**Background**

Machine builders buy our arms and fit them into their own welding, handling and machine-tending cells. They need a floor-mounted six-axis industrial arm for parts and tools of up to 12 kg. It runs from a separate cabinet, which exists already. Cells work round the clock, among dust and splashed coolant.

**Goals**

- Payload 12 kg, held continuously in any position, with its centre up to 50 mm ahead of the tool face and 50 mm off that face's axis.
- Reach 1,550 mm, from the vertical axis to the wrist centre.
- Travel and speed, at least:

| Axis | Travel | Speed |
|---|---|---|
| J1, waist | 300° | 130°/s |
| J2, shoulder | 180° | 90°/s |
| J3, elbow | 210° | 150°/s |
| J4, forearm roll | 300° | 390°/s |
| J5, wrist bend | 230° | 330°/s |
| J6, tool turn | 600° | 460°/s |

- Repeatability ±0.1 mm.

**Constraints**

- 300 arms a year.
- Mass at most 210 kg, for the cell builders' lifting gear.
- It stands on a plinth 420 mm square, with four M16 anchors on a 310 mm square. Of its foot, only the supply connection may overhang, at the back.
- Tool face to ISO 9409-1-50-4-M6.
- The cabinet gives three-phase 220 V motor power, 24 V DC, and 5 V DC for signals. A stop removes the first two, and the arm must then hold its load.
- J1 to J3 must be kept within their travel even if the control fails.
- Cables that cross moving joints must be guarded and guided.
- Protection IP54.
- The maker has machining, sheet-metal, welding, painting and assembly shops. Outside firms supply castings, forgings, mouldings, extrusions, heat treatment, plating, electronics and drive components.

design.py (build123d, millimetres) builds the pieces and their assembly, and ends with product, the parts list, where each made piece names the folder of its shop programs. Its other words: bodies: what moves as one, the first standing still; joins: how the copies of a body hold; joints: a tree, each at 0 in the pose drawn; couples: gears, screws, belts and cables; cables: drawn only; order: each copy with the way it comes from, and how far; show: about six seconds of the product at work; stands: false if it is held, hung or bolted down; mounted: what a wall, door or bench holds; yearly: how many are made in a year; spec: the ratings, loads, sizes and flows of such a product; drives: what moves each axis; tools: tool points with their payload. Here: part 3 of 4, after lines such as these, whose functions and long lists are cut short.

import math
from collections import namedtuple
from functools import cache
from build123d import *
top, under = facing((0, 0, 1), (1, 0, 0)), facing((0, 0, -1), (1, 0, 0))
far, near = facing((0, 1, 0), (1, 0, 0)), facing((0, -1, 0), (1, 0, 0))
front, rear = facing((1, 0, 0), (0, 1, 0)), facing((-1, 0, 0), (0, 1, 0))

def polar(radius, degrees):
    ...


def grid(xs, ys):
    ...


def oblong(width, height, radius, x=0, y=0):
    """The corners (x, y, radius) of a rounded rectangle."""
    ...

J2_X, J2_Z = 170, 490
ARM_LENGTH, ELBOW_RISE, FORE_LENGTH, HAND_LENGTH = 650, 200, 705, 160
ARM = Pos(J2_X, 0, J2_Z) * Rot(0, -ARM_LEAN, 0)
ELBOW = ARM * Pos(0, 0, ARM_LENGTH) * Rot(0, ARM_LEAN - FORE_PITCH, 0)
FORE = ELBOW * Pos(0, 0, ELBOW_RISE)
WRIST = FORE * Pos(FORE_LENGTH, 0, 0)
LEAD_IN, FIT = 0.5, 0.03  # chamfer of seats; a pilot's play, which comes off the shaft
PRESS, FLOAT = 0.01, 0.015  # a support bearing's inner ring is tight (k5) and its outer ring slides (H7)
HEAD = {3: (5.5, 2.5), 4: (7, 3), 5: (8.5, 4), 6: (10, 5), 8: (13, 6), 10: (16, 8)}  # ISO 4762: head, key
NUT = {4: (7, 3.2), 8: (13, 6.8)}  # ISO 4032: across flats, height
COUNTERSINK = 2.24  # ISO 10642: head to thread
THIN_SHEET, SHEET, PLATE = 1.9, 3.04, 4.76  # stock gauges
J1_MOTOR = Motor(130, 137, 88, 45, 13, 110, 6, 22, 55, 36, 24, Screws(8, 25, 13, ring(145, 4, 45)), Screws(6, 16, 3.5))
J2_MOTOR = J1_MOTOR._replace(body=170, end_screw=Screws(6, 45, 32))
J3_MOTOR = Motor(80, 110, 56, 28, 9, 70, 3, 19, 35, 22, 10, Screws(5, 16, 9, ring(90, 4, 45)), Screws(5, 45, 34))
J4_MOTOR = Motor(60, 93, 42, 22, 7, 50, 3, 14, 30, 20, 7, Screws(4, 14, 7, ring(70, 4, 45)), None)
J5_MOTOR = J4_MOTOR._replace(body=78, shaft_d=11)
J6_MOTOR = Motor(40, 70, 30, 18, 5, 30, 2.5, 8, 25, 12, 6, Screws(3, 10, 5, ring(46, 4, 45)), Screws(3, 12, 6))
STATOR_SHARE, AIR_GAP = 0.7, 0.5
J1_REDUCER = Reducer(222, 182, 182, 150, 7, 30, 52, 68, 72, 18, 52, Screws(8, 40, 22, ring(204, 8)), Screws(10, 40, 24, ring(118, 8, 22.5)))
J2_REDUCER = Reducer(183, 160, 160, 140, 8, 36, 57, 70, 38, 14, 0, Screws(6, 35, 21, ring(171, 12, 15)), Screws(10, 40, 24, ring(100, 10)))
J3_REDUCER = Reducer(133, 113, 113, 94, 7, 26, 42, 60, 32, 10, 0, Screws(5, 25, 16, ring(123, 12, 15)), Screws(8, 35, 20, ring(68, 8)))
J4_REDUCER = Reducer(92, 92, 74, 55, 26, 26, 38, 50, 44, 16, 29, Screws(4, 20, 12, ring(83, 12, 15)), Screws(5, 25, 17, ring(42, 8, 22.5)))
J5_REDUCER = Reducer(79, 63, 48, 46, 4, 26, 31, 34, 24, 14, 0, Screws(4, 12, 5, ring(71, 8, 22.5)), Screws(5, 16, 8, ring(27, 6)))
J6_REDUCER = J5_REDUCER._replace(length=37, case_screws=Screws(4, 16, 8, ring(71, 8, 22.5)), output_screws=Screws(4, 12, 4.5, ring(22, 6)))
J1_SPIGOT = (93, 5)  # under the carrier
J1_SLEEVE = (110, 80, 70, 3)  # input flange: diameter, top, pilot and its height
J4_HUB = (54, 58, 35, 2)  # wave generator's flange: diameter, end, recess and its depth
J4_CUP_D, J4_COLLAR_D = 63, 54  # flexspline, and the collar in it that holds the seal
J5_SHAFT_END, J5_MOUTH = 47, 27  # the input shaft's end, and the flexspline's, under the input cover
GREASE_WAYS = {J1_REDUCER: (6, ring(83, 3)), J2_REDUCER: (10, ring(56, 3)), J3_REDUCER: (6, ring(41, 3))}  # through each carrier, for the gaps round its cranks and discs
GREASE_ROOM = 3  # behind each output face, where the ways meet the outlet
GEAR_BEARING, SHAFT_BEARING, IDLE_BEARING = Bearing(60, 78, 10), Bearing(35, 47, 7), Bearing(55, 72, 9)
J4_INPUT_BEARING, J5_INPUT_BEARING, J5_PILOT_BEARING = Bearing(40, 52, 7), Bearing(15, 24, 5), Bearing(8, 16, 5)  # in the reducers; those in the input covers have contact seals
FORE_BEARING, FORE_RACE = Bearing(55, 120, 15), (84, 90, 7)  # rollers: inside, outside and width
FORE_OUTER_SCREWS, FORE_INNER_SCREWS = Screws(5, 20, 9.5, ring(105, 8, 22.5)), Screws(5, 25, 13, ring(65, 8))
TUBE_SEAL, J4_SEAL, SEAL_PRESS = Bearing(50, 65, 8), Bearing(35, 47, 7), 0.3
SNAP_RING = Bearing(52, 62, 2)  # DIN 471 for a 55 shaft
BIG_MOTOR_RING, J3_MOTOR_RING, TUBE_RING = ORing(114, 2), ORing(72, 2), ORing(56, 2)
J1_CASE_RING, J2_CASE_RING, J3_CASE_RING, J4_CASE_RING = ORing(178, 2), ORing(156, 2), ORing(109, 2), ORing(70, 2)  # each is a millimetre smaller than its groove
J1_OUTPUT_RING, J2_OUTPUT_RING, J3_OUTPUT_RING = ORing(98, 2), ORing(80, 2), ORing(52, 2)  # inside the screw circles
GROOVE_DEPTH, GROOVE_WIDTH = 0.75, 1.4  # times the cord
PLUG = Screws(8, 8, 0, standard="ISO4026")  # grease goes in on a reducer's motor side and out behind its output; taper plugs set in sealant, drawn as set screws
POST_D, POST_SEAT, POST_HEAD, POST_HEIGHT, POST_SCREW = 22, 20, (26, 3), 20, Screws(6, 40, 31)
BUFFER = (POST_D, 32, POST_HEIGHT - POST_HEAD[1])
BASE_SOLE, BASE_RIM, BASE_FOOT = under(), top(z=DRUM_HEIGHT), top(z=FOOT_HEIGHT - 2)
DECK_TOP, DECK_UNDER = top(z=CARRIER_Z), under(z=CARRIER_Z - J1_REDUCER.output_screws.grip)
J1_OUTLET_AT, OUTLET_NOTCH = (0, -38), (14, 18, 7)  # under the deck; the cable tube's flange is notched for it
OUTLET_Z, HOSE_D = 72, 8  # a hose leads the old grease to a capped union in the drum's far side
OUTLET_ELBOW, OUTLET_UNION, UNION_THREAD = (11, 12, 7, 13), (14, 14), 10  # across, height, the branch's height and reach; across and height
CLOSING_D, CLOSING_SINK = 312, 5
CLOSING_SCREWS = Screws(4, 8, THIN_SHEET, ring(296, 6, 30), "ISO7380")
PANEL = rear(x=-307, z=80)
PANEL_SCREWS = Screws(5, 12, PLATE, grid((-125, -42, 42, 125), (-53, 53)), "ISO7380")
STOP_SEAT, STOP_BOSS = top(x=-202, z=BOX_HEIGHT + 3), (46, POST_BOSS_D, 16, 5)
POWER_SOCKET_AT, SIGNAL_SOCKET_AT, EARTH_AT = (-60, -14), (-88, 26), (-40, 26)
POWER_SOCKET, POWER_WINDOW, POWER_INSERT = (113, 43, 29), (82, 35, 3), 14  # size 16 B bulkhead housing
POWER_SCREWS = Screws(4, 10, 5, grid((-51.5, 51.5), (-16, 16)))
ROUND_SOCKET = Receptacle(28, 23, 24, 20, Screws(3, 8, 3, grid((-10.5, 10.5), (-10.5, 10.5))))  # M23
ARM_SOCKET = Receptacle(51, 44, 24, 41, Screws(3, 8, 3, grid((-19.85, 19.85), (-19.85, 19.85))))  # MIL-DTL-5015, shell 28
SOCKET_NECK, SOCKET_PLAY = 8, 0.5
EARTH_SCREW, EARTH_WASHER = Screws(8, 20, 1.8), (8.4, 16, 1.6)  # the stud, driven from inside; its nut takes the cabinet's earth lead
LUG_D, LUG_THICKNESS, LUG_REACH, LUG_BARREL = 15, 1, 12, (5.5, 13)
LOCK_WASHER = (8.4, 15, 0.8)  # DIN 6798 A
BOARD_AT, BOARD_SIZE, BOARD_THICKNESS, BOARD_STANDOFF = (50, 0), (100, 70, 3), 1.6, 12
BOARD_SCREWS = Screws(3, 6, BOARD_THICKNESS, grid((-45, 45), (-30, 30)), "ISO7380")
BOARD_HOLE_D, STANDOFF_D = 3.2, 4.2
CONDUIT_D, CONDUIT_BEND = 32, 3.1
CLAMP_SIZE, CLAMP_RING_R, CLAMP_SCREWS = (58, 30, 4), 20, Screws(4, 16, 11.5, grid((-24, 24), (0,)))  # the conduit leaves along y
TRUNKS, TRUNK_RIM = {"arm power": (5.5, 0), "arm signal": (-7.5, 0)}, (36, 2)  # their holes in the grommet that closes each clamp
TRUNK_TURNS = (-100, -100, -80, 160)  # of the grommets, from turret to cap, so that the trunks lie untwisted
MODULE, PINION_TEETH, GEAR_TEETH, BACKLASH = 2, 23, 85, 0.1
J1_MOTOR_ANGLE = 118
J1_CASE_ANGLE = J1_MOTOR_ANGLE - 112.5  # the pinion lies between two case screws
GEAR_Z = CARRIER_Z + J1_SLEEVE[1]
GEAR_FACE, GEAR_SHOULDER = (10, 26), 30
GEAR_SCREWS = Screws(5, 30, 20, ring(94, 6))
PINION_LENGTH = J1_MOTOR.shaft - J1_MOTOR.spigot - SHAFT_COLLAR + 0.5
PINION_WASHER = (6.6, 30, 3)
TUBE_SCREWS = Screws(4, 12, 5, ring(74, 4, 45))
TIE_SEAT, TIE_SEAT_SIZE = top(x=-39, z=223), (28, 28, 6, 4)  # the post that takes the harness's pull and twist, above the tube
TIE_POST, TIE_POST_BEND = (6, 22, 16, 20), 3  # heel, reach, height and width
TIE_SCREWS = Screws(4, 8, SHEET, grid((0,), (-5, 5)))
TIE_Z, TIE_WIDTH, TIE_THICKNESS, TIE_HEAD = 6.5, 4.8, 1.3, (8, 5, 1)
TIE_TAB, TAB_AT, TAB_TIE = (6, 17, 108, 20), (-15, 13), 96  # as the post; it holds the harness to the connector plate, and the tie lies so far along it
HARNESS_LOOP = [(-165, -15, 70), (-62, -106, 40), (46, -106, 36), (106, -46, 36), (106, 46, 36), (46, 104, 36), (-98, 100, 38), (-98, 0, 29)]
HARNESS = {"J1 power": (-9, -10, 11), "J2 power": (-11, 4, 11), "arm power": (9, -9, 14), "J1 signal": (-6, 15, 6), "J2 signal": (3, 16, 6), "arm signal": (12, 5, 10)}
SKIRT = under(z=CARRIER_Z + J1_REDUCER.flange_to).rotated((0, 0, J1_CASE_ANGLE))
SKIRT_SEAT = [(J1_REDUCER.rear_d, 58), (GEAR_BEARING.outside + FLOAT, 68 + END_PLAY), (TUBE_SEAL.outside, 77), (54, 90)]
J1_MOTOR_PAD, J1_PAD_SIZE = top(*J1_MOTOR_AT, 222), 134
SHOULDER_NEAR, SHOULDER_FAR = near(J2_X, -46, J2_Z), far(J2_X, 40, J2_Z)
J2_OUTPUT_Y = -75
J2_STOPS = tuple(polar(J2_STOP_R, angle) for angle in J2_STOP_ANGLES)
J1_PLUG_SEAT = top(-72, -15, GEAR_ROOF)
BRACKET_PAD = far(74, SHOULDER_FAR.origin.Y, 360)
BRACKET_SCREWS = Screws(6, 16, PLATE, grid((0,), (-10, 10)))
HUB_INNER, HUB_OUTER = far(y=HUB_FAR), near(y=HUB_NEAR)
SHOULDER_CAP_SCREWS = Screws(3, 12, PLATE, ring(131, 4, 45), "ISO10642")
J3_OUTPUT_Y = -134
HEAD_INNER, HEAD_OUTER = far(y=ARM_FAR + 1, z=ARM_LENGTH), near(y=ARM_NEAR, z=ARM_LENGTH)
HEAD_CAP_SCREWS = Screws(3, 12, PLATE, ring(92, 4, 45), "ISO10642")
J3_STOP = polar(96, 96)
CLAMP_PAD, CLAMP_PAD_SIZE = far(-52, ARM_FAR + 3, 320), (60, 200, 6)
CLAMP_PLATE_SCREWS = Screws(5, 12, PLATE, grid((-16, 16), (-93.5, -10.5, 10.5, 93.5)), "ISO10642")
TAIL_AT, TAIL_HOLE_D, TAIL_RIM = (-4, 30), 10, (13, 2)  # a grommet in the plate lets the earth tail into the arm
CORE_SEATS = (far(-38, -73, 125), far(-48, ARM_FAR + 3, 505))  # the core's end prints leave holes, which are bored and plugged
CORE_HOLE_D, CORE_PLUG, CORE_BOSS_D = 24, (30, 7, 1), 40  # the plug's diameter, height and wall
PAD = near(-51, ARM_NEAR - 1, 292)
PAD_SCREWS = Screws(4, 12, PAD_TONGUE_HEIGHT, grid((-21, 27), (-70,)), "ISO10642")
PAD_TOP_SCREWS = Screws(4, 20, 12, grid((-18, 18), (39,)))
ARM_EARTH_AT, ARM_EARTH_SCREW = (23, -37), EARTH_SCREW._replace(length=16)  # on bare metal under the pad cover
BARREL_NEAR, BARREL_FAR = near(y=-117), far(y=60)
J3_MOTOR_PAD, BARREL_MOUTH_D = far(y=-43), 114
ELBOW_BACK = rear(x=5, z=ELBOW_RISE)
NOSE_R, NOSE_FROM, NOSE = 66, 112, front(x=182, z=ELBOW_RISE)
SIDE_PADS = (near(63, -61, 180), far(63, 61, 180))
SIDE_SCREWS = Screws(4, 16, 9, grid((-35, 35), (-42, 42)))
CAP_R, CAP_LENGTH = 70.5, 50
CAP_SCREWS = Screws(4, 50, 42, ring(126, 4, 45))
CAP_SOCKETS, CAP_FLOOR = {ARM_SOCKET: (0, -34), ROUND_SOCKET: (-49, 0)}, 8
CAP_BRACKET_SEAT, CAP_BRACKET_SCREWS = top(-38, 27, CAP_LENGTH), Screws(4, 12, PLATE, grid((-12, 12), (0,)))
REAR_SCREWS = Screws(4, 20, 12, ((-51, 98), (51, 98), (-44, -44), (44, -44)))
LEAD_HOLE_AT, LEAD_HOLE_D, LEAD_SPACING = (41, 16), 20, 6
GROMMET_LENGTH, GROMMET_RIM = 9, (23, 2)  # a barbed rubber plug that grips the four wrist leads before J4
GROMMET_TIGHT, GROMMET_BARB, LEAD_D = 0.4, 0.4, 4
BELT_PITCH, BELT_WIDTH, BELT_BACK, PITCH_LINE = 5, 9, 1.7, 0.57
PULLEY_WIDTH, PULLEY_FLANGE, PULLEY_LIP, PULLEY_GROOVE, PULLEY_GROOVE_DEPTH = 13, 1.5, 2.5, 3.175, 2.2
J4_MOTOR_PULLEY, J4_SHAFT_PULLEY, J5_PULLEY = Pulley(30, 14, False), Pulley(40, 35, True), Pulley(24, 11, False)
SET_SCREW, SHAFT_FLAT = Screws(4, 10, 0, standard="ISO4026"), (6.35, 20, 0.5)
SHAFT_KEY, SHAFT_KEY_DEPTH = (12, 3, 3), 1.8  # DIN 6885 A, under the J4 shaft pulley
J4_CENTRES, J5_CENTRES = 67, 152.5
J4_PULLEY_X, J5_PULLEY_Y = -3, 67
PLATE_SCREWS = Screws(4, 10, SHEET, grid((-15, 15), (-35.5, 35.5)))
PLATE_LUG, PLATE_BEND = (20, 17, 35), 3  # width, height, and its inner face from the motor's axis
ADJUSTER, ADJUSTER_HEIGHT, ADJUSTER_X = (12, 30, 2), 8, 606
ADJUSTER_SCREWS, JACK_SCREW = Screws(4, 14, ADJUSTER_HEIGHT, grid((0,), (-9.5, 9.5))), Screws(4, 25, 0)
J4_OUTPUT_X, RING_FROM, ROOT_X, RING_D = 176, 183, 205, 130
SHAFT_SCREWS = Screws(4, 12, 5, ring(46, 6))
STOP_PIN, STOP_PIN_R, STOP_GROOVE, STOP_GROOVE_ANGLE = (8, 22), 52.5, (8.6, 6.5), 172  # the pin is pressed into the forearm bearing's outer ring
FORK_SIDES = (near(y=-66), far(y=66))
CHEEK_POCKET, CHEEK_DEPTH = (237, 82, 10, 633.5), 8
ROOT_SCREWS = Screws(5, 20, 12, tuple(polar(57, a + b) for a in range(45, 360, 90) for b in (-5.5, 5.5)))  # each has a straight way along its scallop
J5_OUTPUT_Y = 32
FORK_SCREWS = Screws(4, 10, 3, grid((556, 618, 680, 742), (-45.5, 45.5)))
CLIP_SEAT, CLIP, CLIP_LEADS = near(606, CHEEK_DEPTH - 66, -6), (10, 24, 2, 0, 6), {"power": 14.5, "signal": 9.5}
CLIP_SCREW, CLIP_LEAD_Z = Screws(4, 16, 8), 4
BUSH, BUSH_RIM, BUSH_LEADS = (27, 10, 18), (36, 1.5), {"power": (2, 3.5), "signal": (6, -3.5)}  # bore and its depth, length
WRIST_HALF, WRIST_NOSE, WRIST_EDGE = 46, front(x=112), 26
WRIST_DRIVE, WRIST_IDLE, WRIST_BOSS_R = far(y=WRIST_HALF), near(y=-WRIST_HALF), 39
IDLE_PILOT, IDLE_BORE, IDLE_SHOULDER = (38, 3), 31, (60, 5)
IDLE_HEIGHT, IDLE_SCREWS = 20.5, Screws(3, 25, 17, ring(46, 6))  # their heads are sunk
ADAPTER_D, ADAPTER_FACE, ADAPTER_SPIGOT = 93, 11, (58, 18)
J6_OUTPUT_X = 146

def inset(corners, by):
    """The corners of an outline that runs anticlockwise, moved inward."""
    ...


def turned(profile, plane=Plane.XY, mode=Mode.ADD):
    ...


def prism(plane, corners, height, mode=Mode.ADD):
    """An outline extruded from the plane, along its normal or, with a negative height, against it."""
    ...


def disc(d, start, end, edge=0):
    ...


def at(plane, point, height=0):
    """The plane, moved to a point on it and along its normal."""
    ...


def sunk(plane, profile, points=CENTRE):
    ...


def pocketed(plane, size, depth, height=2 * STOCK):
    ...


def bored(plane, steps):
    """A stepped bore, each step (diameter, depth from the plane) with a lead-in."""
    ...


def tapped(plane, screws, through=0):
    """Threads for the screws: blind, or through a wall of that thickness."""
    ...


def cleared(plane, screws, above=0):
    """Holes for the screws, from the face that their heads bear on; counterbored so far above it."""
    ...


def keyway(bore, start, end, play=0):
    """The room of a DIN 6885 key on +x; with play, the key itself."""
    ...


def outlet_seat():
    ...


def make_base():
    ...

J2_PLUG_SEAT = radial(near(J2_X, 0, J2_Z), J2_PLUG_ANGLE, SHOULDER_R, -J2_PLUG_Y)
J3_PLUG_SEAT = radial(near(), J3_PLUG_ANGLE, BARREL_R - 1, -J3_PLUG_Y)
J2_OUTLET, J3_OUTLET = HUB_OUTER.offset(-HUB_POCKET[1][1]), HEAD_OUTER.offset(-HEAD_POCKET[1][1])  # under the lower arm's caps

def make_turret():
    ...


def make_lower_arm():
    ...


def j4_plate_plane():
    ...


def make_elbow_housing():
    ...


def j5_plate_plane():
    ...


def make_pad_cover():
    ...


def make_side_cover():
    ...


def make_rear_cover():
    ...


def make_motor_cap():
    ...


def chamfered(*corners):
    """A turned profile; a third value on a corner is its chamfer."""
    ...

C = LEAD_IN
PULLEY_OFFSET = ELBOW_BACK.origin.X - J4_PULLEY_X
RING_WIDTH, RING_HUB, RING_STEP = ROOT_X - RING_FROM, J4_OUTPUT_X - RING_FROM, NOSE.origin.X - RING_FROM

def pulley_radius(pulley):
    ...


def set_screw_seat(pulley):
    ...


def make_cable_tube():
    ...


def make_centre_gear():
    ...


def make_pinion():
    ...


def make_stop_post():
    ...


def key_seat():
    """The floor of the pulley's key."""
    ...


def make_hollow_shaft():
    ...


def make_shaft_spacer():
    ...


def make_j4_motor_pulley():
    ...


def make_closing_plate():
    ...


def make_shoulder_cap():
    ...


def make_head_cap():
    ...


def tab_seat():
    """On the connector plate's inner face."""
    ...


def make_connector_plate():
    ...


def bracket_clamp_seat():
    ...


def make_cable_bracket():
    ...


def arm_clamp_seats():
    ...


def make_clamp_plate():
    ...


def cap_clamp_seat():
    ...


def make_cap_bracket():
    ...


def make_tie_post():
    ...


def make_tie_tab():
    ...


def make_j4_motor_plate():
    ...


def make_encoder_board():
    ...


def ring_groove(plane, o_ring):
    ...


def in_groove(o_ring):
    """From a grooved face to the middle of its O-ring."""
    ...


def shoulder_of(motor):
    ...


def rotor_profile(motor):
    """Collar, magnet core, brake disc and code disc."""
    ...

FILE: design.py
def rotor_room(motor):
    profile = [(r, z, 0) for r, z in [(0, motor.shaft), (motor.shaft_d / 2 + 2, motor.shaft), *rotor_profile(motor)[1:]]]
    turned([(r if r > 0 else 0, z) for r, z, _ in inset(profile, AIR_GAP)], mode=Mode.SUBTRACT)


def brake_body(motor):
    return disc(0.62 * motor.frame, -STATOR_SHARE * motor.body, -motor.body)


def power_socket(motor):
    """Middle and sizes of the block that takes the motor and brake lead."""
    size = 6 + motor.frame // 6
    return Vector(motor.frame / 2 + motor.socket / 2, 0, size / 2 - motor.body), Vector(motor.socket, size, size)


def signal_socket(motor):
    size, height = 6 + motor.frame // 10, 2 + motor.frame // 10
    return Vector(motor.cap_d / 2 + height / 2 - 1, 0, -motor.body - motor.cap / 2), Vector(height + 2, size, size)


def make_stator(motor, o_ring=None):
    notch = motor.frame / 2 - motor.screws.points[0][0] + HEAD[motor.screws.m][0] / 2 + 1
    middle, size = power_socket(motor)
    with BuildPart() as stator:
        prism(Plane.XY, oblong(motor.frame, motor.frame, motor.frame / 16), -motor.body)
        for x, y in grid(*[(-motor.frame / 2, motor.frame / 2)] * 2):
            prism(top(x, y, -motor.flange), oblong(2 * notch, 2 * notch, notch / 3), -motor.body, Mode.SUBTRACT)
        turned(disc(motor.pilot - FIT, 0, motor.spigot, C))
        with Locations(middle):
            Box(*size)
        rotor_room(motor)
        sunk(Plane.XY, brake_body(motor))
        cleared(under(z=-motor.flange), motor.screws)
        if o_ring:
            ring_groove(Plane.XY, o_ring)
    return stator.part


def make_brake(motor):
    with BuildPart() as brake:
        turned(brake_body(motor))
        rotor_room(motor)
    return brake.part


def make_encoder(motor):
    middle, size = signal_socket(motor)
    with BuildPart() as encoder:
        turned(disc(motor.cap_d, -motor.body, -motor.body - motor.cap, motor.cap_d / 16))
        with Locations(middle):
            Box(*size)
        rotor_room(motor)
    return encoder.part


def make_rotor(motor):
    r = (motor.shaft_d - 0.01) / 2
    with BuildPart() as rotor:
        turned([(0, motor.shaft), (r - C, motor.shaft), (r, motor.shaft - C), (r, shoulder_of(motor)), *rotor_profile(motor)])
        add(keyway(motor.shaft_d, motor.shaft - motor.key - 1, motor.shaft - 1, 0.02))
        if motor.end_screw:
            tapped(top(z=motor.shaft), motor.end_screw)
    return rotor.part


def is_cycloidal(unit):
    return unit in (J1_REDUCER, J2_REDUCER, J3_REDUCER)


def cup_radius(unit):
    return J4_CUP_D / 2 if unit == J4_REDUCER else unit.output_d / 2 - 2.5


def cup_mouth(unit):
    return J5_MOUTH if unit == J5_REDUCER else unit.flange_to


def output_profile(unit, gap=0):
    """The carrier with its two main bearings, or the crossed-roller hub with its flexspline."""
    r = unit.output_d / 2 - FIT / 2 + gap
    races = ((unit.nose + 8, unit.nose + 18), (unit.length - 16, unit.length - 6)) if is_cycloidal(unit) else ((unit.nose + 2, unit.floor - 2),)
    ridges = [p for low, high in races for p in ((r, low - gap), (r + 4, low - gap), (r + 4, high + gap), (r, high + gap))]
    room_end = J5_MOUTH + 0.5 if unit == J5_REDUCER else unit.length
    cup = [(r, unit.floor + gap), (cup_radius(unit) + gap, unit.floor + gap), (cup_radius(unit) + gap, room_end if gap else cup_mouth(unit))]
    end = [(r, unit.length)] if is_cycloidal(unit) else cup
    return [(0, 0), (r - C, 0), (r, C), *ridges, *end, (0, end[-1][1])]


def case_ring_z(unit):
    return unit.flange_to + 6


def case_groove(unit, o_ring):
    sunk(Plane.XY, oblong(2 * GROOVE_DEPTH * o_ring.cord, GROOVE_WIDTH * o_ring.cord, 0, unit.rear_d / 2, case_ring_z(unit)))


def make_reducer_case(unit, o_ring=None):
    body, flange, back = (unit.body_d - FIT) / 2, unit.flange_d / 2, (unit.rear_d - FIT) / 2
    with BuildPart() as case:
        turned(chamfered((0, unit.nose), (body, unit.nose, 1), (body, unit.flange_from), (flange, unit.flange_from, C), (flange, unit.flange_to), (back, unit.flange_to), (back, unit.length, C), (0, unit.length)))
        sunk(Plane.XY, output_profile(unit, 0.05))
        cleared(under(z=unit.flange_from), unit.case_screws._replace(grip=unit.flange_to - unit.flange_from))
        if is_cycloidal(unit):
            case_groove(unit, o_ring)
        elif o_ring:
            ring_groove(top(z=unit.flange_to), o_ring)
    return case.part


def make_reducer_output(unit, o_ring=None):
    with BuildPart() as output:
        turned(output_profile(unit))
        if unit == J1_REDUCER:
            turned(disc(J1_SPIGOT[0] - FIT, 0, -J1_SPIGOT[1], C))
        sunk(Plane.XY, disc(unit.hole if is_cycloidal(unit) else 2 * cup_radius(unit) - 1.2, unit.floor, unit.length))
        if unit.bore:
            sunk(Plane.XY, disc(unit.bore, -10, unit.length))
        tapped(under(), unit.output_screws)
        if is_cycloidal(unit):
            way_d, ways = GREASE_WAYS[unit]
            sunk(Plane.XY, disc(way_d, -J1_SPIGOT[1], unit.length), ways)
            if unit != J1_REDUCER:
                sunk(Plane.XY, disc(o_ring.bore - 4, 0, GREASE_ROOM))
        if o_ring:
            ring_groove(under(), o_ring)
    return output.part


def wave_cam(unit):
    """The wave generator's cam and bearing, in the mouth of the flexspline."""
    return disc(2 * cup_radius(unit) - 1.3, cup_mouth(unit) - 8, cup_mouth(unit) - 1)


def make_input_gear(unit, motor, cam_plane=None):
    """Lies as its motor does: keyed to the shaft and drawn against its shoulder."""
    end = motor.shaft + motor.end_screw.grip
    with BuildPart() as gear:
        turned(disc(unit.hole - 2, shoulder_of(motor), end, C))
        if cam_plane:
            turned(wave_cam(unit), cam_plane)
        sunk(Plane.XY, disc(motor.shaft_d, 0, motor.shaft + C))
        add(keyway(motor.shaft_d, 0, motor.shaft + C), mode=Mode.SUBTRACT)
        cleared(top(z=end), motor.end_screw)
    return gear.part


def make_j1_sleeve():
    flange_d, height, pilot_d, pilot = J1_SLEEVE
    unit, r = J1_REDUCER, J1_REDUCER.hole / 2 - 0.05
    with BuildPart() as sleeve:
        turned([(unit.bore / 2, unit.floor + 0.1), (r, unit.floor + 0.1), (r, unit.length + 1), (flange_d / 2, unit.length + 1), (flange_d / 2, height),
                ((pilot_d - FIT) / 2, height), ((pilot_d - FIT) / 2, height + pilot), (unit.bore / 2, height + pilot)])
        tapped(top(z=height), GEAR_SCREWS, through=height - unit.length - 1)
    return sleeve.part


def input_bearing_z(unit, bearing):
    return unit.length - bearing.width


def make_j4_circular_spline():
    """With its input cover, which a sealed bearing closes."""
    unit, bearing, back = J4_REDUCER, J4_INPUT_BEARING, (J4_REDUCER.rear_d - FIT) / 2
    with BuildPart() as case:
        turned(chamfered((0, unit.flange_from), (unit.flange_d / 2, unit.flange_from, C), (unit.flange_d / 2, unit.flange_to), (back, unit.flange_to), (back, unit.length, C), (0, unit.length)))
        sunk(Plane.XY, disc(J4_CUP_D + 0.1, 0, unit.flange_to + 2))
        sunk(Plane.XY, disc(bearing.outside - 3, 0, unit.length))
        sunk(Plane.XY, disc(bearing.outside, input_bearing_z(unit, bearing), unit.length))
        cleared(under(z=unit.flange_from), unit.case_screws)
        case_groove(unit, J4_CASE_RING)
    return case.part


def make_j4_flexspline():
    """Its boss is centred in the forearm's bearing."""
    unit = J4_REDUCER
    with BuildPart() as cup:
        turned(disc(unit.output_d - FIT, unit.floor, 0, C))
        turned(disc(J4_CUP_D, unit.floor - 1, unit.flange_to))
        sunk(Plane.XY, disc(J4_CUP_D - 1.2, unit.floor, unit.flange_to))
        turned(disc(J4_COLLAR_D, unit.floor, unit.floor + J4_SEAL.width))
        sunk(Plane.XY, disc(J4_SEAL.outside, unit.floor, unit.flange_to))
        sunk(Plane.XY, disc(unit.bore, 0, unit.floor))
        tapped(under(), unit.output_screws)
    return cup.part


def make_j4_wave_generator():
    unit, (flange_d, end, recess_d, recess) = J4_REDUCER, J4_HUB
    with BuildPart() as generator:
        turned(disc(J4_SEAL.bore, unit.flange_to, unit.floor + 0.5, C))
        turned(wave_cam(unit))
        turned(disc(unit.hole - 1, unit.flange_to - 1, input_bearing_z(unit, J4_INPUT_BEARING)))
        turned(disc(J4_INPUT_BEARING.bore, unit.flange_to, end))
        turned(disc(flange_d, unit.length + 1, end))
        bored(top(z=end), [(recess_d, recess), (unit.bore, end)])
        tapped(top(z=end), SHAFT_SCREWS, through=end - unit.length - 1)
    return generator.part


def make_j5_circular_spline():
    """With its input cover, which a sealed bearing closes."""
    unit, bearing = J5_REDUCER, J5_INPUT_BEARING
    with BuildPart() as case:
        add(make_reducer_case(unit))
        sunk(Plane.XY, disc(bearing.outside - 2, J5_MOUTH, unit.length))
        sunk(Plane.XY, disc(bearing.outside, input_bearing_z(unit, bearing), unit.length))
    return case.part


def make_j5_flexspline():
    """Its hub holds the input shaft's second bearing."""
    unit, bearing = J5_REDUCER, J5_PILOT_BEARING
    with BuildPart() as cup:
        add(make_reducer_output(unit))
        sunk(top(z=unit.floor), disc(bearing.outside, 0, -bearing.width))
        sunk(top(z=unit.floor), disc(bearing.outside - 2, 0, -bearing.width - 1))
    return cup.part


def make_j5_wave_generator():
    with BuildPart() as generator:
        turned(disc(J5_PILOT_BEARING.bore, J5_REDUCER.floor - J5_PILOT_BEARING.width, J5_MOUTH))
        turned(disc(J5_PILOT_BEARING.bore + 2, J5_REDUCER.floor, J5_MOUTH))
        turned(disc(J5_INPUT_BEARING.bore + 2, J5_MOUTH - 2, input_bearing_z(J5_REDUCER, J5_INPUT_BEARING)))
        turned(disc(J5_INPUT_BEARING.bore, J5_MOUTH, J5_PULLEY_Y - J5_OUTPUT_Y))
        turned(wave_cam(J5_REDUCER))
        turned(disc(J5_PULLEY.bore - 0.01, J5_REDUCER.length, J5_SHAFT_END, C))
        add(keyway(J5_PULLEY.bore, J5_SHAFT_END - 11, J5_SHAFT_END - 1, 0.02))
    return generator.part


def make_bearing_ring(bearing, outer):
    """One ring of a ball bearing; the balls are drawn as a ridge on the inner one."""
    inside, outside, width = bearing.bore / 2, bearing.outside / 2, bearing.width
    third, gap = (outside - inside) / 3, 0.05 * outer
    land, ridge = outside - third if outer else inside + third, outside - 0.6 * third + gap
    race = [(land, 0), (land, width / 4 - gap), (ridge, width / 4 - gap), (ridge, 3 * width / 4 + gap), (land, 3 * width / 4 + gap), (land, width)]
    with BuildPart() as race_ring:
        turned([*race, (outside if outer else inside, width, 0.3), (outside if outer else inside, 0, 0.3)])
    return race_ring.part


def make_fore_bearing_ring(outer):
    """One ring of the forearm's bearing; the crossed rollers are drawn as a ridge on the inner one."""
    (inside, outside, rollers), width, gap = FORE_RACE, FORE_BEARING.width, 0.05 * outer
    land, ridge, low, high = inside / 2 + gap, outside / 2 + gap, (width - rollers) / 2 - gap, (width + rollers) / 2 + gap
    rim = (FORE_BEARING.outside - FIT if outer else FORE_BEARING.bore) / 2
    with BuildPart() as race_ring:
        turned([(land, 0), (land, low), (ridge, low), (ridge, high), (land, high), (land, width), (rim, width, 0.6), (rim, 0, 0.6)])
        if outer:
            cleared(top(z=FORE_OUTER_SCREWS.grip), FORE_OUTER_SCREWS, width - FORE_OUTER_SCREWS.grip)
            sunk(Plane.XY, disc(STOP_PIN[0] - 2 * PRESS, 0, width), ((0, -STOP_PIN_R),))
        else:
            tapped(top(z=width), FORE_INNER_SCREWS, through=width)
    return race_ring.part


def make_flat_ring(bore, outside, width):
    with BuildPart() as flat:
        with BuildSketch():
            Circle(outside / 2)
            Circle(bore / 2, mode=Mode.SUBTRACT)
        extrude(amount=width)
    return flat.part


def make_snap_ring():
    inside, outside = SNAP_RING.bore / 2, SNAP_RING.outside / 2
    with BuildPart() as snap:
        with BuildSketch():
            Circle(outside)
            with Locations(*(polar(outside - 1.2, side * 9) for side in (-1, 1))):
                Circle(3.6)
                Circle(1.25, mode=Mode.SUBTRACT)
            Circle(inside, mode=Mode.SUBTRACT)
            with Locations((outside, 0)):
                Rectangle(outside, 2.5, mode=Mode.SUBTRACT)
        extrude(amount=SNAP_RING.width)
    return snap.part


def cable_tie(anchor, size, cables):
    """Drawn tight round a strip and the cables; its head lies on the strip's +y side."""
    with BuildPart() as tie:
        with BuildSketch() as bundle:
            with Locations(anchor):
                Rectangle(*size)
            for x, y, d in cables:
                with Locations((x, y)):
                    Circle(d / 2)
            make_hull()
        extrude(offset(bundle.face(), TIE_THICKNESS, mode=Mode.PRIVATE), TIE_WIDTH, dir=(0, 0, 1))
        prism(Plane.XY, oblong(*TIE_HEAD, anchor[0], anchor[1] + (size[1] + TIE_HEAD[1]) / 2 + 0.5), TIE_WIDTH)
        extrude(bundle.face(), TIE_WIDTH, dir=(0, 0, 1), mode=Mode.SUBTRACT)
    return tie.part


def make_turret_tie():
    return cable_tie((TIE_SEAT.origin.X + TIE_POST[1] - SHEET / 2, 0), (SHEET, TIE_POST[3]), HARNESS.values())


def in_loop(name):
    """A cable's place in the harness, to the left of its middle and above it, where it lies flat."""
    x, y, _ = HARNESS[name]
    return y, -x


def make_base_tie():
    under_bundle = HARNESS_LOOP[0][2] - (PANEL.origin.Z - TAB_AT[1] - TIE_TAB[1] + SHEET / 2)
    return cable_tie((0, under_bundle), (TIE_TAB[3], SHEET), [(*(-v for v in in_loop(name)), d) for name, (*_, d) in HARNESS.items()])


def barbed_plug(hole_d, length, rim):
    turned(disc(hole_d + GROMMET_TIGHT, 0, -length, 1))
    for depth in (3, 6):
        turned([(hole_d / 2, -depth), ((hole_d + GROMMET_TIGHT) / 2 + GROMMET_BARB, -depth), (hole_d / 2, -depth - 2)])
    turned(disc(rim[0], 0, rim[1], 1))


def make_lead_grommet():
    with BuildPart() as grommet:
        barbed_plug(LEAD_HOLE_D, GROMMET_LENGTH, GROMMET_RIM)
        for d, place in zip((LEAD_D, LEAD_D, LEAD_D + 1, LEAD_D), grid(*[(-LEAD_SPACING / 2, LEAD_SPACING / 2)] * 2)):
            sunk(Plane.XY, disc(d, -GROMMET_LENGTH, GROMMET_RIM[1]), [place])
    return grommet.part


def make_lead_bush():
    """Lines the idle ring's mouth, and grips the J6 leads in its floor."""
    bore, depth, length = BUSH
    with BuildPart() as bush:
        barbed_plug(IDLE_BORE, length, BUSH_RIM)
        sunk(Plane.XY, [(0, BUSH_RIM[1]), (bore / 2 + 2, BUSH_RIM[1]), (bore / 2, -1, 3), (bore / 2, -depth, 2), (0, -depth)])
        sunk(Plane.XY, disc(LEAD_D, 0, -length), BUSH_LEADS.values())
    return bush.part


def make_lead_clip():
    with BuildPart() as clip:
        prism(Plane.XY, oblong(*CLIP), CLIP_SCREW.grip)
        cleared(top(z=CLIP_SCREW.grip), CLIP_SCREW)
        for y in CLIP_LEADS.values():
            sunk(front(0, y, CLIP_LEAD_Z), disc(LEAD_D, -CLIP[0], CLIP[0]))
    return clip.part


def make_lip_seal(size):
    inside, outside, width = size.bore / 2, (size.outside + SEAL_PRESS) / 2, size.width
    with BuildPart() as seal:
        turned([(outside, 0), (outside, width), (inside + 1, width), (inside + 1, 4), (inside - 0.2, 2.5), (inside + 1, 1), (inside + 3, 1), (inside + 3, width - 2), (outside - 2, width - 2), (outside - 2, 0)])
    return seal.part


def make_o_ring(o_ring):
    with BuildPart() as seal:
        Torus((o_ring.bore + o_ring.cord) / 2, o_ring.cord / 2)
    return seal.part


def make_case_ring(unit, o_ring):
    """Stretched onto the floor of its groove."""
    return make_o_ring(o_ring._replace(bore=unit.rear_d - 2 * GROOVE_DEPTH * o_ring.cord))


def make_belt(first, second, centres):
    """Lies on the tips of two pulleys' teeth; the first is at the origin, the second on +x."""
    a, b = pulley_radius(first), pulley_radius(second)
    angle = math.degrees(math.acos((a - b) / centres))

    def loop(grow):
        near_side, far_side = ([Vector(x) + Vector(polar(r + grow, turn)) for turn in (angle, middle, -angle)] for x, r, middle in (((0, 0), a, 180), ((centres, 0), b, 0)))
        return Wire([Edge.make_three_point_arc(*near_side), Edge.make_line(near_side[2], far_side[2]), Edge.make_three_point_arc(*far_side), Edge.make_line(far_side[0], near_side[0])])

    with BuildPart() as belt:
        extrude(Face(loop(BELT_BACK), [loop(0.02)]), BELT_WIDTH, dir=(0, 0, 1))
    return belt.part


def make_receptacle(socket):
    with BuildPart() as body:
        prism(Plane.XY, oblong(socket.flange, socket.flange, 3), socket.screws.grip)
        turned(disc(socket.barrel_d, 0, socket.height, 1))
        turned(disc(socket.neck_d, 0, -SOCKET_NECK, C))
        cleared(top(z=socket.screws.grip), socket.screws)
    return body.part


def clamp_back():
    return near(y=-CLAMP_SIZE[1] / 2, z=CLAMP_RING_R)


def make_conduit_clamp():
    """Its two halves and the ribbed ring that turns between them with the conduit, drawn as one."""
    r = CLAMP_RING_R
    with BuildPart() as clamp:
        prism(Plane.XY, oblong(*CLAMP_SIZE), CLAMP_SCREWS.grip)
        prism(clamp_back(), [(-r, -r), (r, -r), (r, r, r), (-r, r, r)], -CLAMP_SIZE[1])
        bored(clamp_back(), [(CONDUIT_D, CLAMP_SIZE[1])])
        cleared(top(z=CLAMP_SCREWS.grip), CLAMP_SCREWS)
    return clamp.part


def make_trunk_grommet():
    with BuildPart() as grommet:
        barbed_plug(CONDUIT_D, GROMMET_LENGTH, TRUNK_RIM)
        for name, place in TRUNKS.items():
            sunk(Plane.XY, disc(HARNESS[name][2], -GROMMET_LENGTH, TRUNK_RIM[1]), [place])
    return grommet.part


def make_tail_grommet():
    with BuildPart() as grommet:
        barbed_plug(TAIL_HOLE_D, GROMMET_LENGTH, TAIL_RIM)
        sunk(Plane.XY, disc(LEAD_D, -GROMMET_LENGTH, TAIL_RIM[1]))
    return grommet.part


def make_outlet_elbow():
    across, height, branch, reach = OUTLET_ELBOW
    with BuildPart() as elbow:
        prism(Plane.XY, oblong(across, across, 2), height)
        turned(disc(PLUG.m, 0, -PLUG.length, C))
        turned(disc(across - 1.5, 0, reach, 1), near(z=branch))
        sunk(Plane.XY, disc(HOSE_D - 3, -PLUG.length, branch + 2))
        sunk(near(z=branch), disc(HOSE_D - 3, 0, reach))
    return elbow.part


def make_outlet_union():
    across, height = OUTLET_UNION
    with BuildPart() as union:
        with BuildSketch():
            RegularPolygon(across / 2, 6, major_radius=False)
        extrude(amount=5)
        turned(disc(across - 1, 5, height, 2))
        turned(disc(UNION_THREAD, 0, -SOCKET_NECK, C))
        sunk(Plane.XY, disc(HOSE_D - 2, -SOCKET_NECK, height - 3))
    return union.part


def make_core_plug():
    d, height, wall = CORE_PLUG
    with BuildPart() as cup:
        turned(disc(d + 0.08, 0, -height, 1.5))
        sunk(Plane.XY, disc(d - 2 * wall, 0, wall - height, 0.5))
    return cup.part


def make_shaft_key():
    length, width, height = SHAFT_KEY
    with BuildPart() as key:
        prism(Plane.XY, oblong(length, width, width / 2), height)
    return key.part


def make_earth_lug():
    with BuildPart() as lug:
        add(make_flat_ring(EARTH_WASHER[0], LUG_D, LUG_THICKNESS))
        prism(Plane.XY, oblong(LUG_REACH - 5, LUG_BARREL[0], 0, -(LUG_REACH + 5) / 2), LUG_THICKNESS)
        turned(disc(LUG_BARREL[0], 0, LUG_BARREL[1]), top(x=-LUG_REACH))
    return lug.part


def make_lock_washer():
    bore, outside, thickness = LOCK_WASHER
    with BuildPart() as washer:
        with BuildSketch():
            Circle(outside / 2)
            Circle(bore / 2, mode=Mode.SUBTRACT)
            with PolarLocations(outside / 2, 14):
                Rectangle(3.5, 0.6, mode=Mode.SUBTRACT)
        extrude(amount=thickness)
    return washer.part


def make_power_socket():
    length, width, height = POWER_SOCKET
    with BuildPart() as socket:
        prism(Plane.XY, oblong(length, width, 4), POWER_SCREWS.grip)
        prism(Plane.XY, oblong(length - 20, width, 6), height)
        prism(Plane.XY, oblong(POWER_WINDOW[0] - 2, POWER_WINDOW[1] - 2, 3), -POWER_INSERT)
        pocketed(top(z=height), (length - 28, width - 8, 3), 10)
        cleared(top(z=POWER_SCREWS.grip), POWER_SCREWS)
    return socket.part

@cache
def make_screw(standard, m, length):
    head_d, key = HEAD[m]
    shank = [(0, -length), (m / 2 - 0.4, -length), (m / 2, 0.4 - length)]
    heads = {"ISO4762": [(m / 2, 0), (head_d / 2, 0), (head_d / 2, m, 0.1 * m), (0, m)],
             "ISO7380": [(m / 2, 0), (0.95 * m, 0), (0.95 * m, 0.1 * m), (0.6 * m, 0.55 * m, m / 2), (0, 0.55 * m)],
             "ISO10642": [(m / 2, (1 - COUNTERSINK) * m / 2), (COUNTERSINK * m / 2, 0), (0, 0)],
             "ISO4026": [(m / 2, 0), (0, 0)]}
    with BuildPart() as screw:
        turned(shank + heads[standard])
        with BuildSketch(top(z=heads[standard][-1][1])):
            RegularPolygon((key if standard == "ISO4762" else m / 2 if standard == "ISO4026" else 0.625 * m) / 2, 6, major_radius=False)
        extrude(amount=-0.45 * m, mode=Mode.SUBTRACT)
    return screw.part


def make_nut(m):
    across, height = NUT[m]
    corner = across / math.sqrt(3)
    bevel = (corner - across / 2) * math.tan(math.radians(30))
    with BuildPart() as nut:
        with BuildSketch():
            RegularPolygon(across / 2, 6, major_radius=False)
        extrude(amount=height)
        turned([(m / 2, 0), (across / 2 - 0.1, 0), (corner + 0.1, bevel + 0.1), (corner + 0.1, height - bevel - 0.1), (across / 2 - 0.1, height), (m / 2, height)], mode=Mode.INTERSECT)
    return nut.part


def make_dowel(d, length):
    with BuildPart() as dowel:
        turned(chamfered((0, 0), (d / 2, 0, 0.4), (d / 2, length, 0.4), (0, length)))
    return dowel.part


# Where the units lie


def seat(frame, plane, point=(0, 0), height=0):
    return frame * at(plane, point, height).location


def lift(place, height):
    return place * Pos(0, 0, height)


def flip(place, height=0):
    return lift(place, height) * Rot(180, 0, 0)


FLOOR = Location()
J1_UNIT, J1_CASE = seat(FLOOR, DECK_TOP), seat(FLOOR, DECK_TOP) * Rot(0, 0, J1_CASE_ANGLE)
J1_GEAR = seat(FLOOR, DECK_TOP) * Rot(0, 0, J1_MOTOR_ANGLE + 180 / GEAR_TEETH)
J1_DRIVE = flip(J1_MOTOR_PAD.location * Rot(0, 0, 90))
J1_SHAFT = flip(J1_MOTOR_PAD.location * Rot(0, 0, J1_MOTOR_ANGLE + 180))
J2_CASE, J2_UNIT = seat(FLOOR, far(J2_X, J2_OUTPUT_Y, J2_Z)), seat(ARM, far(y=J2_OUTPUT_Y))
J2_DRIVE = flip(SHOULDER_FAR.location * Rot(0, 0, 180))
J3_CASE, J3_UNIT = seat(ELBOW, far(y=J3_OUTPUT_Y)), seat(ARM, far(y=J3_OUTPUT_Y, z=ARM_LENGTH))
J3_DRIVE = flip(seat(ELBOW, J3_MOTOR_PAD) * Rot(0, 0, 90))
J4_UNIT, J4_DRIVE, J4_PLATE = seat(FORE, rear(x=J4_OUTPUT_X)), seat(ELBOW, ELBOW_BACK, (0, J4_CENTRES)), seat(ELBOW, j4_plate_plane())
J5_UNIT, J5_PLATE = seat(WRIST, far(y=J5_OUTPUT_Y)), seat(FORE, j5_plate_plane())
J5_DRIVE = J5_PLATE * Rot(0, 0, 180)
J6_UNIT, ADAPTER = seat(WRIST, rear(x=J6_OUTPUT_X)), seat(WRIST, WRIST_NOSE)
J6_DRIVE = lift(ADAPTER, -ADAPTER_SPIGOT[1]) * Rot(0, 0, 180)
TOOL = seat(WRIST, front(x=J6_OUTPUT_X))
PANEL_FACE = seat(FLOOR, PANEL, height=PLATE)
BOARD = flip(PANEL_FACE * Pos(*BOARD_AT), -BOARD_STANDOFF)
BRACKET, CAP = BRACKET_PAD.location, seat(ELBOW, BARREL_FAR)
TUBE = flip(DECK_UNDER.location)
HOLLOW_SHAFT, OUTPUT_RING = lift(J4_UNIT, J4_HUB[1]), seat(FORE, front(x=RING_FROM))
IDLE, CHEEK = seat(WRIST, WRIST_IDLE), seat(FORE, FORK_SIDES[1], (ADJUSTER_X, 0), -CHEEK_DEPTH)
PULLEYS = [(J4_MOTOR_PULLEY, flip(J4_DRIVE, PULLEY_OFFSET + PULLEY_WIDTH)), (J4_SHAFT_PULLEY, seat(FORE, rear(x=J4_PULLEY_X))),
           (J5_PULLEY, flip(J5_DRIVE, J5_PULLEY_Y - j5_plate_plane().origin.Y + PULLEY_WIDTH)), (J5_PULLEY, lift(J5_UNIT, J5_PULLEY_Y - J5_OUTPUT_Y))]
BELT_EDGE = (PULLEY_WIDTH - BELT_WIDTH) / 2
SIDE_COVERS, FORK_COVERS = [seat(ELBOW, pad) for pad in SIDE_PADS], [seat(FORE, side) for side in FORK_SIDES]
STOP_POSTS = [*(seat(FLOOR, SHOULDER_NEAR, point) for point in J2_STOPS), seat(ARM, HEAD_INNER, J3_STOP), STOP_SEAT.location]
ARM_PLATE, CAP_BRACKET = seat(ARM, CLAMP_PAD), seat(CAP, CAP_BRACKET_SEAT)
CLAMPS = [seat(BRACKET, bracket_clamp_seat()), *(seat(ARM_PLATE, plane) for plane in arm_clamp_seats()), seat(CAP_BRACKET, cap_clamp_seat())]
TRUNK_GROMMETS = [seat(clamp, clamp_back()) * Rot(0, 0, turn) for clamp, turn in zip(CLAMPS, TRUNK_TURNS)]
FORE_RINGS, TAB = seat(ELBOW, NOSE, height=-FORE_BEARING.width), seat(PANEL.location, tab_seat())
J1_OUTLET = seat(FLOOR, DECK_UNDER, J1_OUTLET_AT)
ON_CAP = {socket: lift(CAP, CAP_LENGTH) * Pos(*place) for socket, place in CAP_SOCKETS.items()}
ROUND_SOCKETS = [PANEL_FACE * Pos(*SIGNAL_SOCKET_AT), ON_CAP[ROUND_SOCKET]]
EARTH_POINTS = [flip(PANEL.location * Pos(*EARTH_AT)), seat(ARM, PAD, ARM_EARTH_AT)]


def held(screws, *faces):
    """Screws, with the faces that their heads bear on, from the faces that they go into."""
    return screws, [lift(face, screws.grip) for face in faces]


def set_screw(pulley, place):
    tip = pulley.bore / 2 - (SHAFT_FLAT[2] if pulley.flat else 0.005)
    return SET_SCREW, [lift(place * set_screw_seat(pulley).location, tip + SET_SCREW.length - pulley_radius(pulley))]


# Cap screws are of class 12.9, all screws are set in thread locker, and covers are bedded on liquid gasket; neither is drawn
SCREWS = {
    "J1 carrier screw": held(J1_REDUCER.output_screws, flip(J1_UNIT)),
    "J1 case screw": held(J1_REDUCER.case_screws, SKIRT.location),
    "J1 motor screw": held(J1_MOTOR.screws, flip(J1_DRIVE)),
    "J1 shaft screw": held(J1_MOTOR.end_screw, lift(J1_SHAFT, J1_MOTOR.shaft)),
    "Centre gear screw": held(GEAR_SCREWS, lift(J1_GEAR, J1_SLEEVE[1])),
    "Tube screw": held(TUBE_SCREWS, DECK_UNDER.location),
    "Tie tab screw": held(TIE_SCREWS, TAB),
    "Closing screw": held(CLOSING_SCREWS, seat(FLOOR, BASE_SOLE, height=-CLOSING_SINK)),
    "Panel screw": held(PANEL_SCREWS, PANEL.location),
    "Socket screw": held(POWER_SCREWS, PANEL_FACE * Pos(*POWER_SOCKET_AT)),
    "Signal socket screw": held(ROUND_SOCKET.screws, ROUND_SOCKETS[0]),
    "Earth screw": held(EARTH_SCREW, EARTH_POINTS[0]),
    "Board screw": held(BOARD_SCREWS, BOARD),
    "J1 stop screw": held(POST_SCREW, lift(STOP_POSTS[3], -POST_SEAT)),
    "J1 grease plug": held(PLUG, J1_PLUG_SEAT.location),
    "Tie post screw": held(TIE_SCREWS, TIE_SEAT.location),
    "J2 case screw": held(J2_REDUCER.case_screws, flip(J2_CASE, J2_REDUCER.flange_to)),
    "J2 output screw": held(J2_REDUCER.output_screws, flip(J2_UNIT)),
    "J2 motor screw": held(J2_MOTOR.screws, flip(J2_DRIVE)),
    "J2 shaft screw": held(J2_MOTOR.end_screw, lift(J2_DRIVE, J2_MOTOR.shaft)),
    "J2 grease plug": held(PLUG, J2_PLUG_SEAT.location),
    "J2 drain plug": held(PLUG, seat(ARM, J2_OUTLET)),
    "J2 stop screw": held(POST_SCREW, *(lift(post, -POST_SEAT) for post in STOP_POSTS[:2])),
    "Bracket screw": held(BRACKET_SCREWS, BRACKET),
    "Turret clamp screw": held(CLAMP_SCREWS, CLAMPS[0]),
    "Clamp plate screw": held(CLAMP_PLATE_SCREWS, ARM_PLATE),
    "Arm clamp screw": held(CLAMP_SCREWS, *CLAMPS[1:3]),
    "Arm earth screw": held(ARM_EARTH_SCREW, EARTH_POINTS[1]),
    "Shoulder cap screw": held(SHOULDER_CAP_SCREWS, seat(ARM, HUB_OUTER, height=-PLATE)),
    "Head cap screw": held(HEAD_CAP_SCREWS, seat(ARM, HEAD_OUTER, height=-PLATE)),
    "Pad screw": held(PAD_SCREWS, seat(ARM, PAD)),
    "Pad top screw": held(PAD_TOP_SCREWS, seat(ARM, PAD)),
    "J3 stop screw": held(POST_SCREW, lift(STOP_POSTS[2], -POST_SEAT)),
    "J3 case screw": held(J3_REDUCER.case_screws, flip(J3_CASE, J3_REDUCER.flange_to)),
    "J3 output screw": held(J3_REDUCER.output_screws, flip(J3_UNIT)),
    "J3 motor screw": held(J3_MOTOR.screws, flip(J3_DRIVE)),
    "J3 shaft screw": held(J3_MOTOR.end_screw, lift(J3_DRIVE, J3_MOTOR.shaft)),
    "J3 grease plug": held(PLUG, seat(ELBOW, J3_PLUG_SEAT)),
    "J3 drain plug": held(PLUG, seat(ARM, J3_OUTLET)),
    "Motor cap screw": held(CAP_SCREWS, CAP),
    "Cap power screw": held(ARM_SOCKET.screws, ON_CAP[ARM_SOCKET]),
    "Cap signal screw": held(ROUND_SOCKET.screws, ON_CAP[ROUND_SOCKET]),
    "Cap bracket screw": held(CAP_BRACKET_SCREWS, CAP_BRACKET),
    "Cap clamp screw": held(CLAMP_SCREWS, CLAMPS[3]),
    "Side cover screw": held(SIDE_SCREWS, *SIDE_COVERS),
    "Rear cover screw": held(REAR_SCREWS, seat(ELBOW, ELBOW_BACK)),
    "J4 case screw": held(J4_REDUCER.case_screws, flip(J4_UNIT, J4_REDUCER.flange_to)),
    "J4 output screw": held(J4_REDUCER.output_screws, flip(J4_UNIT)),
    "Forearm bearing screw": held(FORE_OUTER_SCREWS, FORE_RINGS),
    "Output ring screw": held(FORE_INNER_SCREWS, lift(OUTPUT_RING, RING_STEP)),
    "J4 motor screw": held(J4_MOTOR.screws, flip(J4_DRIVE)),
    "J4 plate screw": held(PLATE_SCREWS, J4_PLATE),
    "Hollow shaft screw": held(SHAFT_SCREWS, HOLLOW_SHAFT),
    "J4 motor set screw": set_screw(*PULLEYS[0]),
    "J4 shaft set screw": set_screw(*PULLEYS[1]),
    "Root screw": held(ROOT_SCREWS, lift(OUTPUT_RING, RING_WIDTH)),
    "J5 case screw": held(J5_REDUCER.case_screws, lift(J5_UNIT, J5_REDUCER.flange_from)),
    "J5 output screw": held(J5_REDUCER.output_screws, flip(J5_UNIT)),
    "J5 motor screw": held(J5_MOTOR.screws, flip(J5_DRIVE)),
    "J5 plate screw": held(PLATE_SCREWS, J5_PLATE),
    "J5 motor set screw": set_screw(*PULLEYS[2]),
    "J5 input set screw": set_screw(*PULLEYS[3]),
    "Adjuster screw": held(ADJUSTER_SCREWS, CHEEK),
    "Jack screw": held(JACK_SCREW, seat(FORE, front(FORE_LENGTH - J5_CENTRES + PLATE_LUG[2] + SHEET + JACK_SCREW.length, FORK_SIDES[1].origin.Y - CHEEK_DEPTH + ADJUSTER_HEIGHT / 2))),
    "Idle ring screw": held(IDLE_SCREWS, IDLE),
    "Clip screw": held(CLIP_SCREW, seat(FORE, CLIP_SEAT)),
    "Fork cover screw": held(FORK_SCREWS, *FORK_COVERS),
    "J6 case screw": held(J6_REDUCER.case_screws, ADAPTER),
    "J6 output screw": held(J6_REDUCER.output_screws, TOOL),
    "J6 motor screw": held(J6_MOTOR.screws, flip(J6_DRIVE)),
    "J6 shaft screw": held(J6_MOTOR.end_screw, lift(J6_DRIVE, J6_MOTOR.shaft)),
}


def screw_places(name):
    screws, faces = SCREWS[name]
    return [face * Pos(*point) for face in faces for point in screws.points]


def fitted(name):
    screws = SCREWS[name][0]
    return copies(make_screw(screws.standard, screws.m, screws.length), screw_places(name))


def copies(piece, places):
    return [place * piece for place in places]


if __name__ == "__main__":
    assembly = Compound(children=[
        FLOOR * make_base(),  # Base-1
        seat(FLOOR, BASE_SOLE, height=-CLOSING_SINK) * make_closing_plate(),  # Closing plate-1
        PANEL.location * make_connector_plate(),  # Connector plate-1
        PANEL_FACE * Pos(*POWER_SOCKET_AT) * make_power_socket(),  # Power socket-1
        PANEL_FACE * Pos(*EARTH_AT) * make_flat_ring(*EARTH_WASHER),  # Earth washer-1
        PANEL_FACE * Pos(*EARTH_AT, EARTH_WASHER[2]) * make_nut(EARTH_SCREW.m),  # Earth nut-1
        *copies(make_earth_lug(), EARTH_POINTS),  # Earth lug
        *copies(make_lock_washer(), [lift(place, LUG_THICKNESS) for place in EARTH_POINTS]),  # Lock washer
        ON_CAP[ARM_SOCKET] * make_receptacle(ARM_SOCKET),  # Arm power socket-1
        *copies(make_receptacle(ROUND_SOCKET), ROUND_SOCKETS),  # Round socket
        *copies(make_flat_ring(BOARD_SCREWS.m, STANDOFF_D, BOARD_STANDOFF), [lift(BOARD, -BOARD_STANDOFF) * Pos(*point) for point in BOARD_SCREWS.points]),  # Standoff
        BOARD * make_encoder_board(),  # Encoder board-1
        J1_OUTLET * make_outlet_elbow(),  # Outlet elbow-1
        outlet_seat().location * make_outlet_union(),  # Outlet union-1
        TUBE * make_cable_tube(),  # Cable tube-1
        DECK_UNDER.location * in_groove(TUBE_RING) * make_o_ring(TUBE_RING),  # Tube O ring-1
        J1_UNIT * make_reducer_output(J1_REDUCER, J1_OUTPUT_RING),  # J1 carrier-1
        flip(J1_UNIT) * in_groove(J1_OUTPUT_RING) * make_o_ring(J1_OUTPUT_RING),  # J1 carrier O ring-1
        J1_CASE * make_reducer_case(J1_REDUCER, J1_CASE_RING),  # J1 reducer case-1
        lift(J1_CASE, case_ring_z(J1_REDUCER)) * make_case_ring(J1_REDUCER, J1_CASE_RING),  # J1 case O ring-1
        J1_GEAR * make_j1_sleeve(),  # J1 input sleeve-1
        lift(J1_GEAR, J1_SLEEVE[1]) * make_centre_gear(),  # Centre gear-1
        Pos(0, 0, GEAR_Z + GEAR_SHOULDER) * make_bearing_ring(GEAR_BEARING, False),  # Gear bearing inner-1
        Pos(0, 0, GEAR_Z + GEAR_SHOULDER) * make_bearing_ring(GEAR_BEARING, True),  # Gear bearing outer-1
        flip(SKIRT.location, -SKIRT_SEAT[2][1]) * Pos(0, 0, -TUBE_SEAL.width) * make_lip_seal(TUBE_SEAL),  # Tube seal-1
        FLOOR * make_turret(),  # Turret-1
        J1_DRIVE * make_stator(J1_MOTOR, BIG_MOTOR_RING),  # J1 stator-1
        J1_DRIVE * make_brake(J1_MOTOR),  # J1 brake-1
        J1_DRIVE * make_encoder(J1_MOTOR),  # J1 encoder-1
        J1_SHAFT * make_rotor(J1_MOTOR),  # J1 rotor-1
        *copies(make_o_ring(BIG_MOTOR_RING), [drive * in_groove(BIG_MOTOR_RING) for drive in (J1_DRIVE, J2_DRIVE)]),  # Motor O ring
        lift(J1_SHAFT, shoulder_of(J1_MOTOR)) * make_pinion(),  # Pinion-1
        lift(J1_SHAFT, shoulder_of(J1_MOTOR) + PINION_LENGTH) * make_flat_ring(*PINION_WASHER),  # Pinion washer-1
        TIE_SEAT.location * make_tie_post(),  # Tie post-1
        Pos(0, 0, TIE_SEAT.origin.Z + TIE_Z) * make_turret_tie(),  # Turret tie-1
        TAB * make_tie_tab(),  # Tie tab-1
        front(PANEL.origin.X + TAB_TIE, *HARNESS_LOOP[0][1:]).location * Rot(0, 0, 180) * make_base_tie(),  # Base tie-1
        BRACKET * make_cable_bracket(),  # Cable bracket-1
        ARM_PLATE * make_clamp_plate(),  # Clamp plate-1
        CAP_BRACKET * make_cap_bracket(),  # Cap bracket-1
        *copies(make_conduit_clamp(), CLAMPS),  # Conduit clamp
        *copies(make_trunk_grommet(), TRUNK_GROMMETS),  # Trunk grommet
        ARM_PLATE * Pos(*TAIL_AT, PLATE) * make_tail_grommet(),  # Tail grommet-1
        *copies(make_stop_post(), STOP_POSTS),  # Stop post
        *copies(make_flat_ring(*BUFFER), STOP_POSTS),  # Stop buffer
        J2_CASE * make_reducer_case(J2_REDUCER, J2_CASE_RING),  # J2 reducer case-1
        lift(J2_CASE, case_ring_z(J2_REDUCER)) * make_case_ring(J2_REDUCER, J2_CASE_RING),  # J2 case O ring-1
        J2_UNIT * make_reducer_output(J2_REDUCER, J2_OUTPUT_RING),  # J2 carrier-1
        flip(J2_UNIT) * in_groove(J2_OUTPUT_RING) * make_o_ring(J2_OUTPUT_RING),  # J2 carrier O ring-1
        J2_DRIVE * make_input_gear(J2_REDUCER, J2_MOTOR),  # J2 input gear-1
        J2_DRIVE * make_stator(J2_MOTOR, BIG_MOTOR_RING),  # J2 stator-1
        J2_DRIVE * make_brake(J2_MOTOR),  # J2 brake-1
        J2_DRIVE * make_encoder(J2_MOTOR),  # J2 encoder-1
        J2_DRIVE * make_rotor(J2_MOTOR),  # J2 rotor-1
        ARM * make_lower_arm(),  # Lower arm-1
        *copies(make_core_plug(), [seat(ARM, plane) for plane in CORE_SEATS]),  # Core plug
        seat(ARM, HUB_OUTER, height=-PLATE) * make_shoulder_cap(),  # Shoulder cap-1
        seat(ARM, HEAD_OUTER, height=-PLATE) * make_head_cap(),  # Head cap-1
        seat(ARM, PAD) * make_pad_cover(),  # Pad cover-1
        J3_CASE * make_reducer_case(J3_REDUCER, J3_CASE_RING),  # J3 reducer case-1
        lift(J3_CASE, case_ring_z(J3_REDUCER)) * make_case_ring(J3_REDUCER, J3_CASE_RING),  # J3 case O ring-1
        J3_UNIT * make_reducer_output(J3_REDUCER, J3_OUTPUT_RING),  # J3 carrier-1
        flip(J3_UNIT) * in_groove(J3_OUTPUT_RING) * make_o_ring(J3_OUTPUT_RING),  # J3 carrier O ring-1
        J3_DRIVE * make_input_gear(J3_REDUCER, J3_MOTOR),  # J3 input gear-1
        J3_DRIVE * make_stator(J3_MOTOR, J3_MOTOR_RING),  # J3 stator-1
        J3_DRIVE * make_brake(J3_MOTOR),  # J3 brake-1
        J3_DRIVE * make_encoder(J3_MOTOR),  # J3 encoder-1
        J3_DRIVE * make_rotor(J3_MOTOR),  # J3 rotor-1
        J3_DRIVE * in_groove(J3_MOTOR_RING) * make_o_ring(J3_MOTOR_RING),  # J3 motor O ring-1
        ELBOW * make_elbow_housing(),  # Elbow housing-1
        CAP * make_motor_cap(),  # Motor cap-1
        seat(ELBOW, ELBOW_BACK) * make_rear_cover(),  # Rear cover-1
        *copies(make_side_cover(), SIDE_COVERS),  # Side cover
        J4_UNIT * make_j4_circular_spline(),  # J4 circular spline-1
        lift(J4_UNIT, case_ring_z(J4_REDUCER)) * make_case_ring(J4_REDUCER, J4_CASE_RING),  # J4 case O ring-1
        J4_UNIT * make_j4_flexspline(),  # J4 flexspline-1
        flip(J4_UNIT, J4_REDUCER.floor + J4_SEAL.width) * make_lip_seal(J4_SEAL),  # J4 seal-1
        J4_UNIT * make_j4_wave_generator(),  # J4 wave generator-1
        lift(J4_UNIT, input_bearing_z(J4_REDUCER, J4_INPUT_BEARING)) * make_bearing_ring(J4_INPUT_BEARING, False),  # J4 input bearing inner-1
        lift(J4_UNIT, input_bearing_z(J4_REDUCER, J4_INPUT_BEARING)) * make_bearing_ring(J4_INPUT_BEARING, True),  # J4 input bearing outer-1
        FORE_RINGS * make_fore_bearing_ring(False),  # Forearm bearing inner-1
        FORE_RINGS * make_fore_bearing_ring(True),  # Forearm bearing outer-1
        HOLLOW_SHAFT * make_hollow_shaft(),  # Hollow shaft-1
        seat(HOLLOW_SHAFT, key_seat()) * make_shaft_key(),  # Shaft key-1
        seat(ELBOW, ELBOW_BACK, height=-SHAFT_BEARING.width) * make_bearing_ring(SHAFT_BEARING, False),  # Shaft bearing inner-1
        seat(ELBOW, ELBOW_BACK, height=-SHAFT_BEARING.width) * make_bearing_ring(SHAFT_BEARING, True),  # Shaft bearing outer-1
        seat(ELBOW, ELBOW_BACK, LEAD_HOLE_AT) * make_lead_grommet(),  # Lead grommet-1
        seat(ELBOW, ELBOW_BACK) * make_shaft_spacer(),  # Shaft spacer-1
        J4_PLATE * make_j4_motor_plate(),  # J4 motor plate-1
        J4_DRIVE * make_stator(J4_MOTOR),  # J4 stator-1
        J4_DRIVE * make_brake(J4_MOTOR),  # J4 brake-1
        J4_DRIVE * make_encoder(J4_MOTOR),  # J4 encoder-1
        J4_DRIVE * make_rotor(J4_MOTOR),  # J4 rotor-1
        *copies(make_nut(J4_MOTOR.screws.m), [plate * Pos(*point, SHEET) for plate in (J4_PLATE, J5_PLATE) for point in J4_MOTOR.screws.points]),  # Motor nut
        PULLEYS[0][1] * make_j4_motor_pulley(),  # J4 motor pulley-1
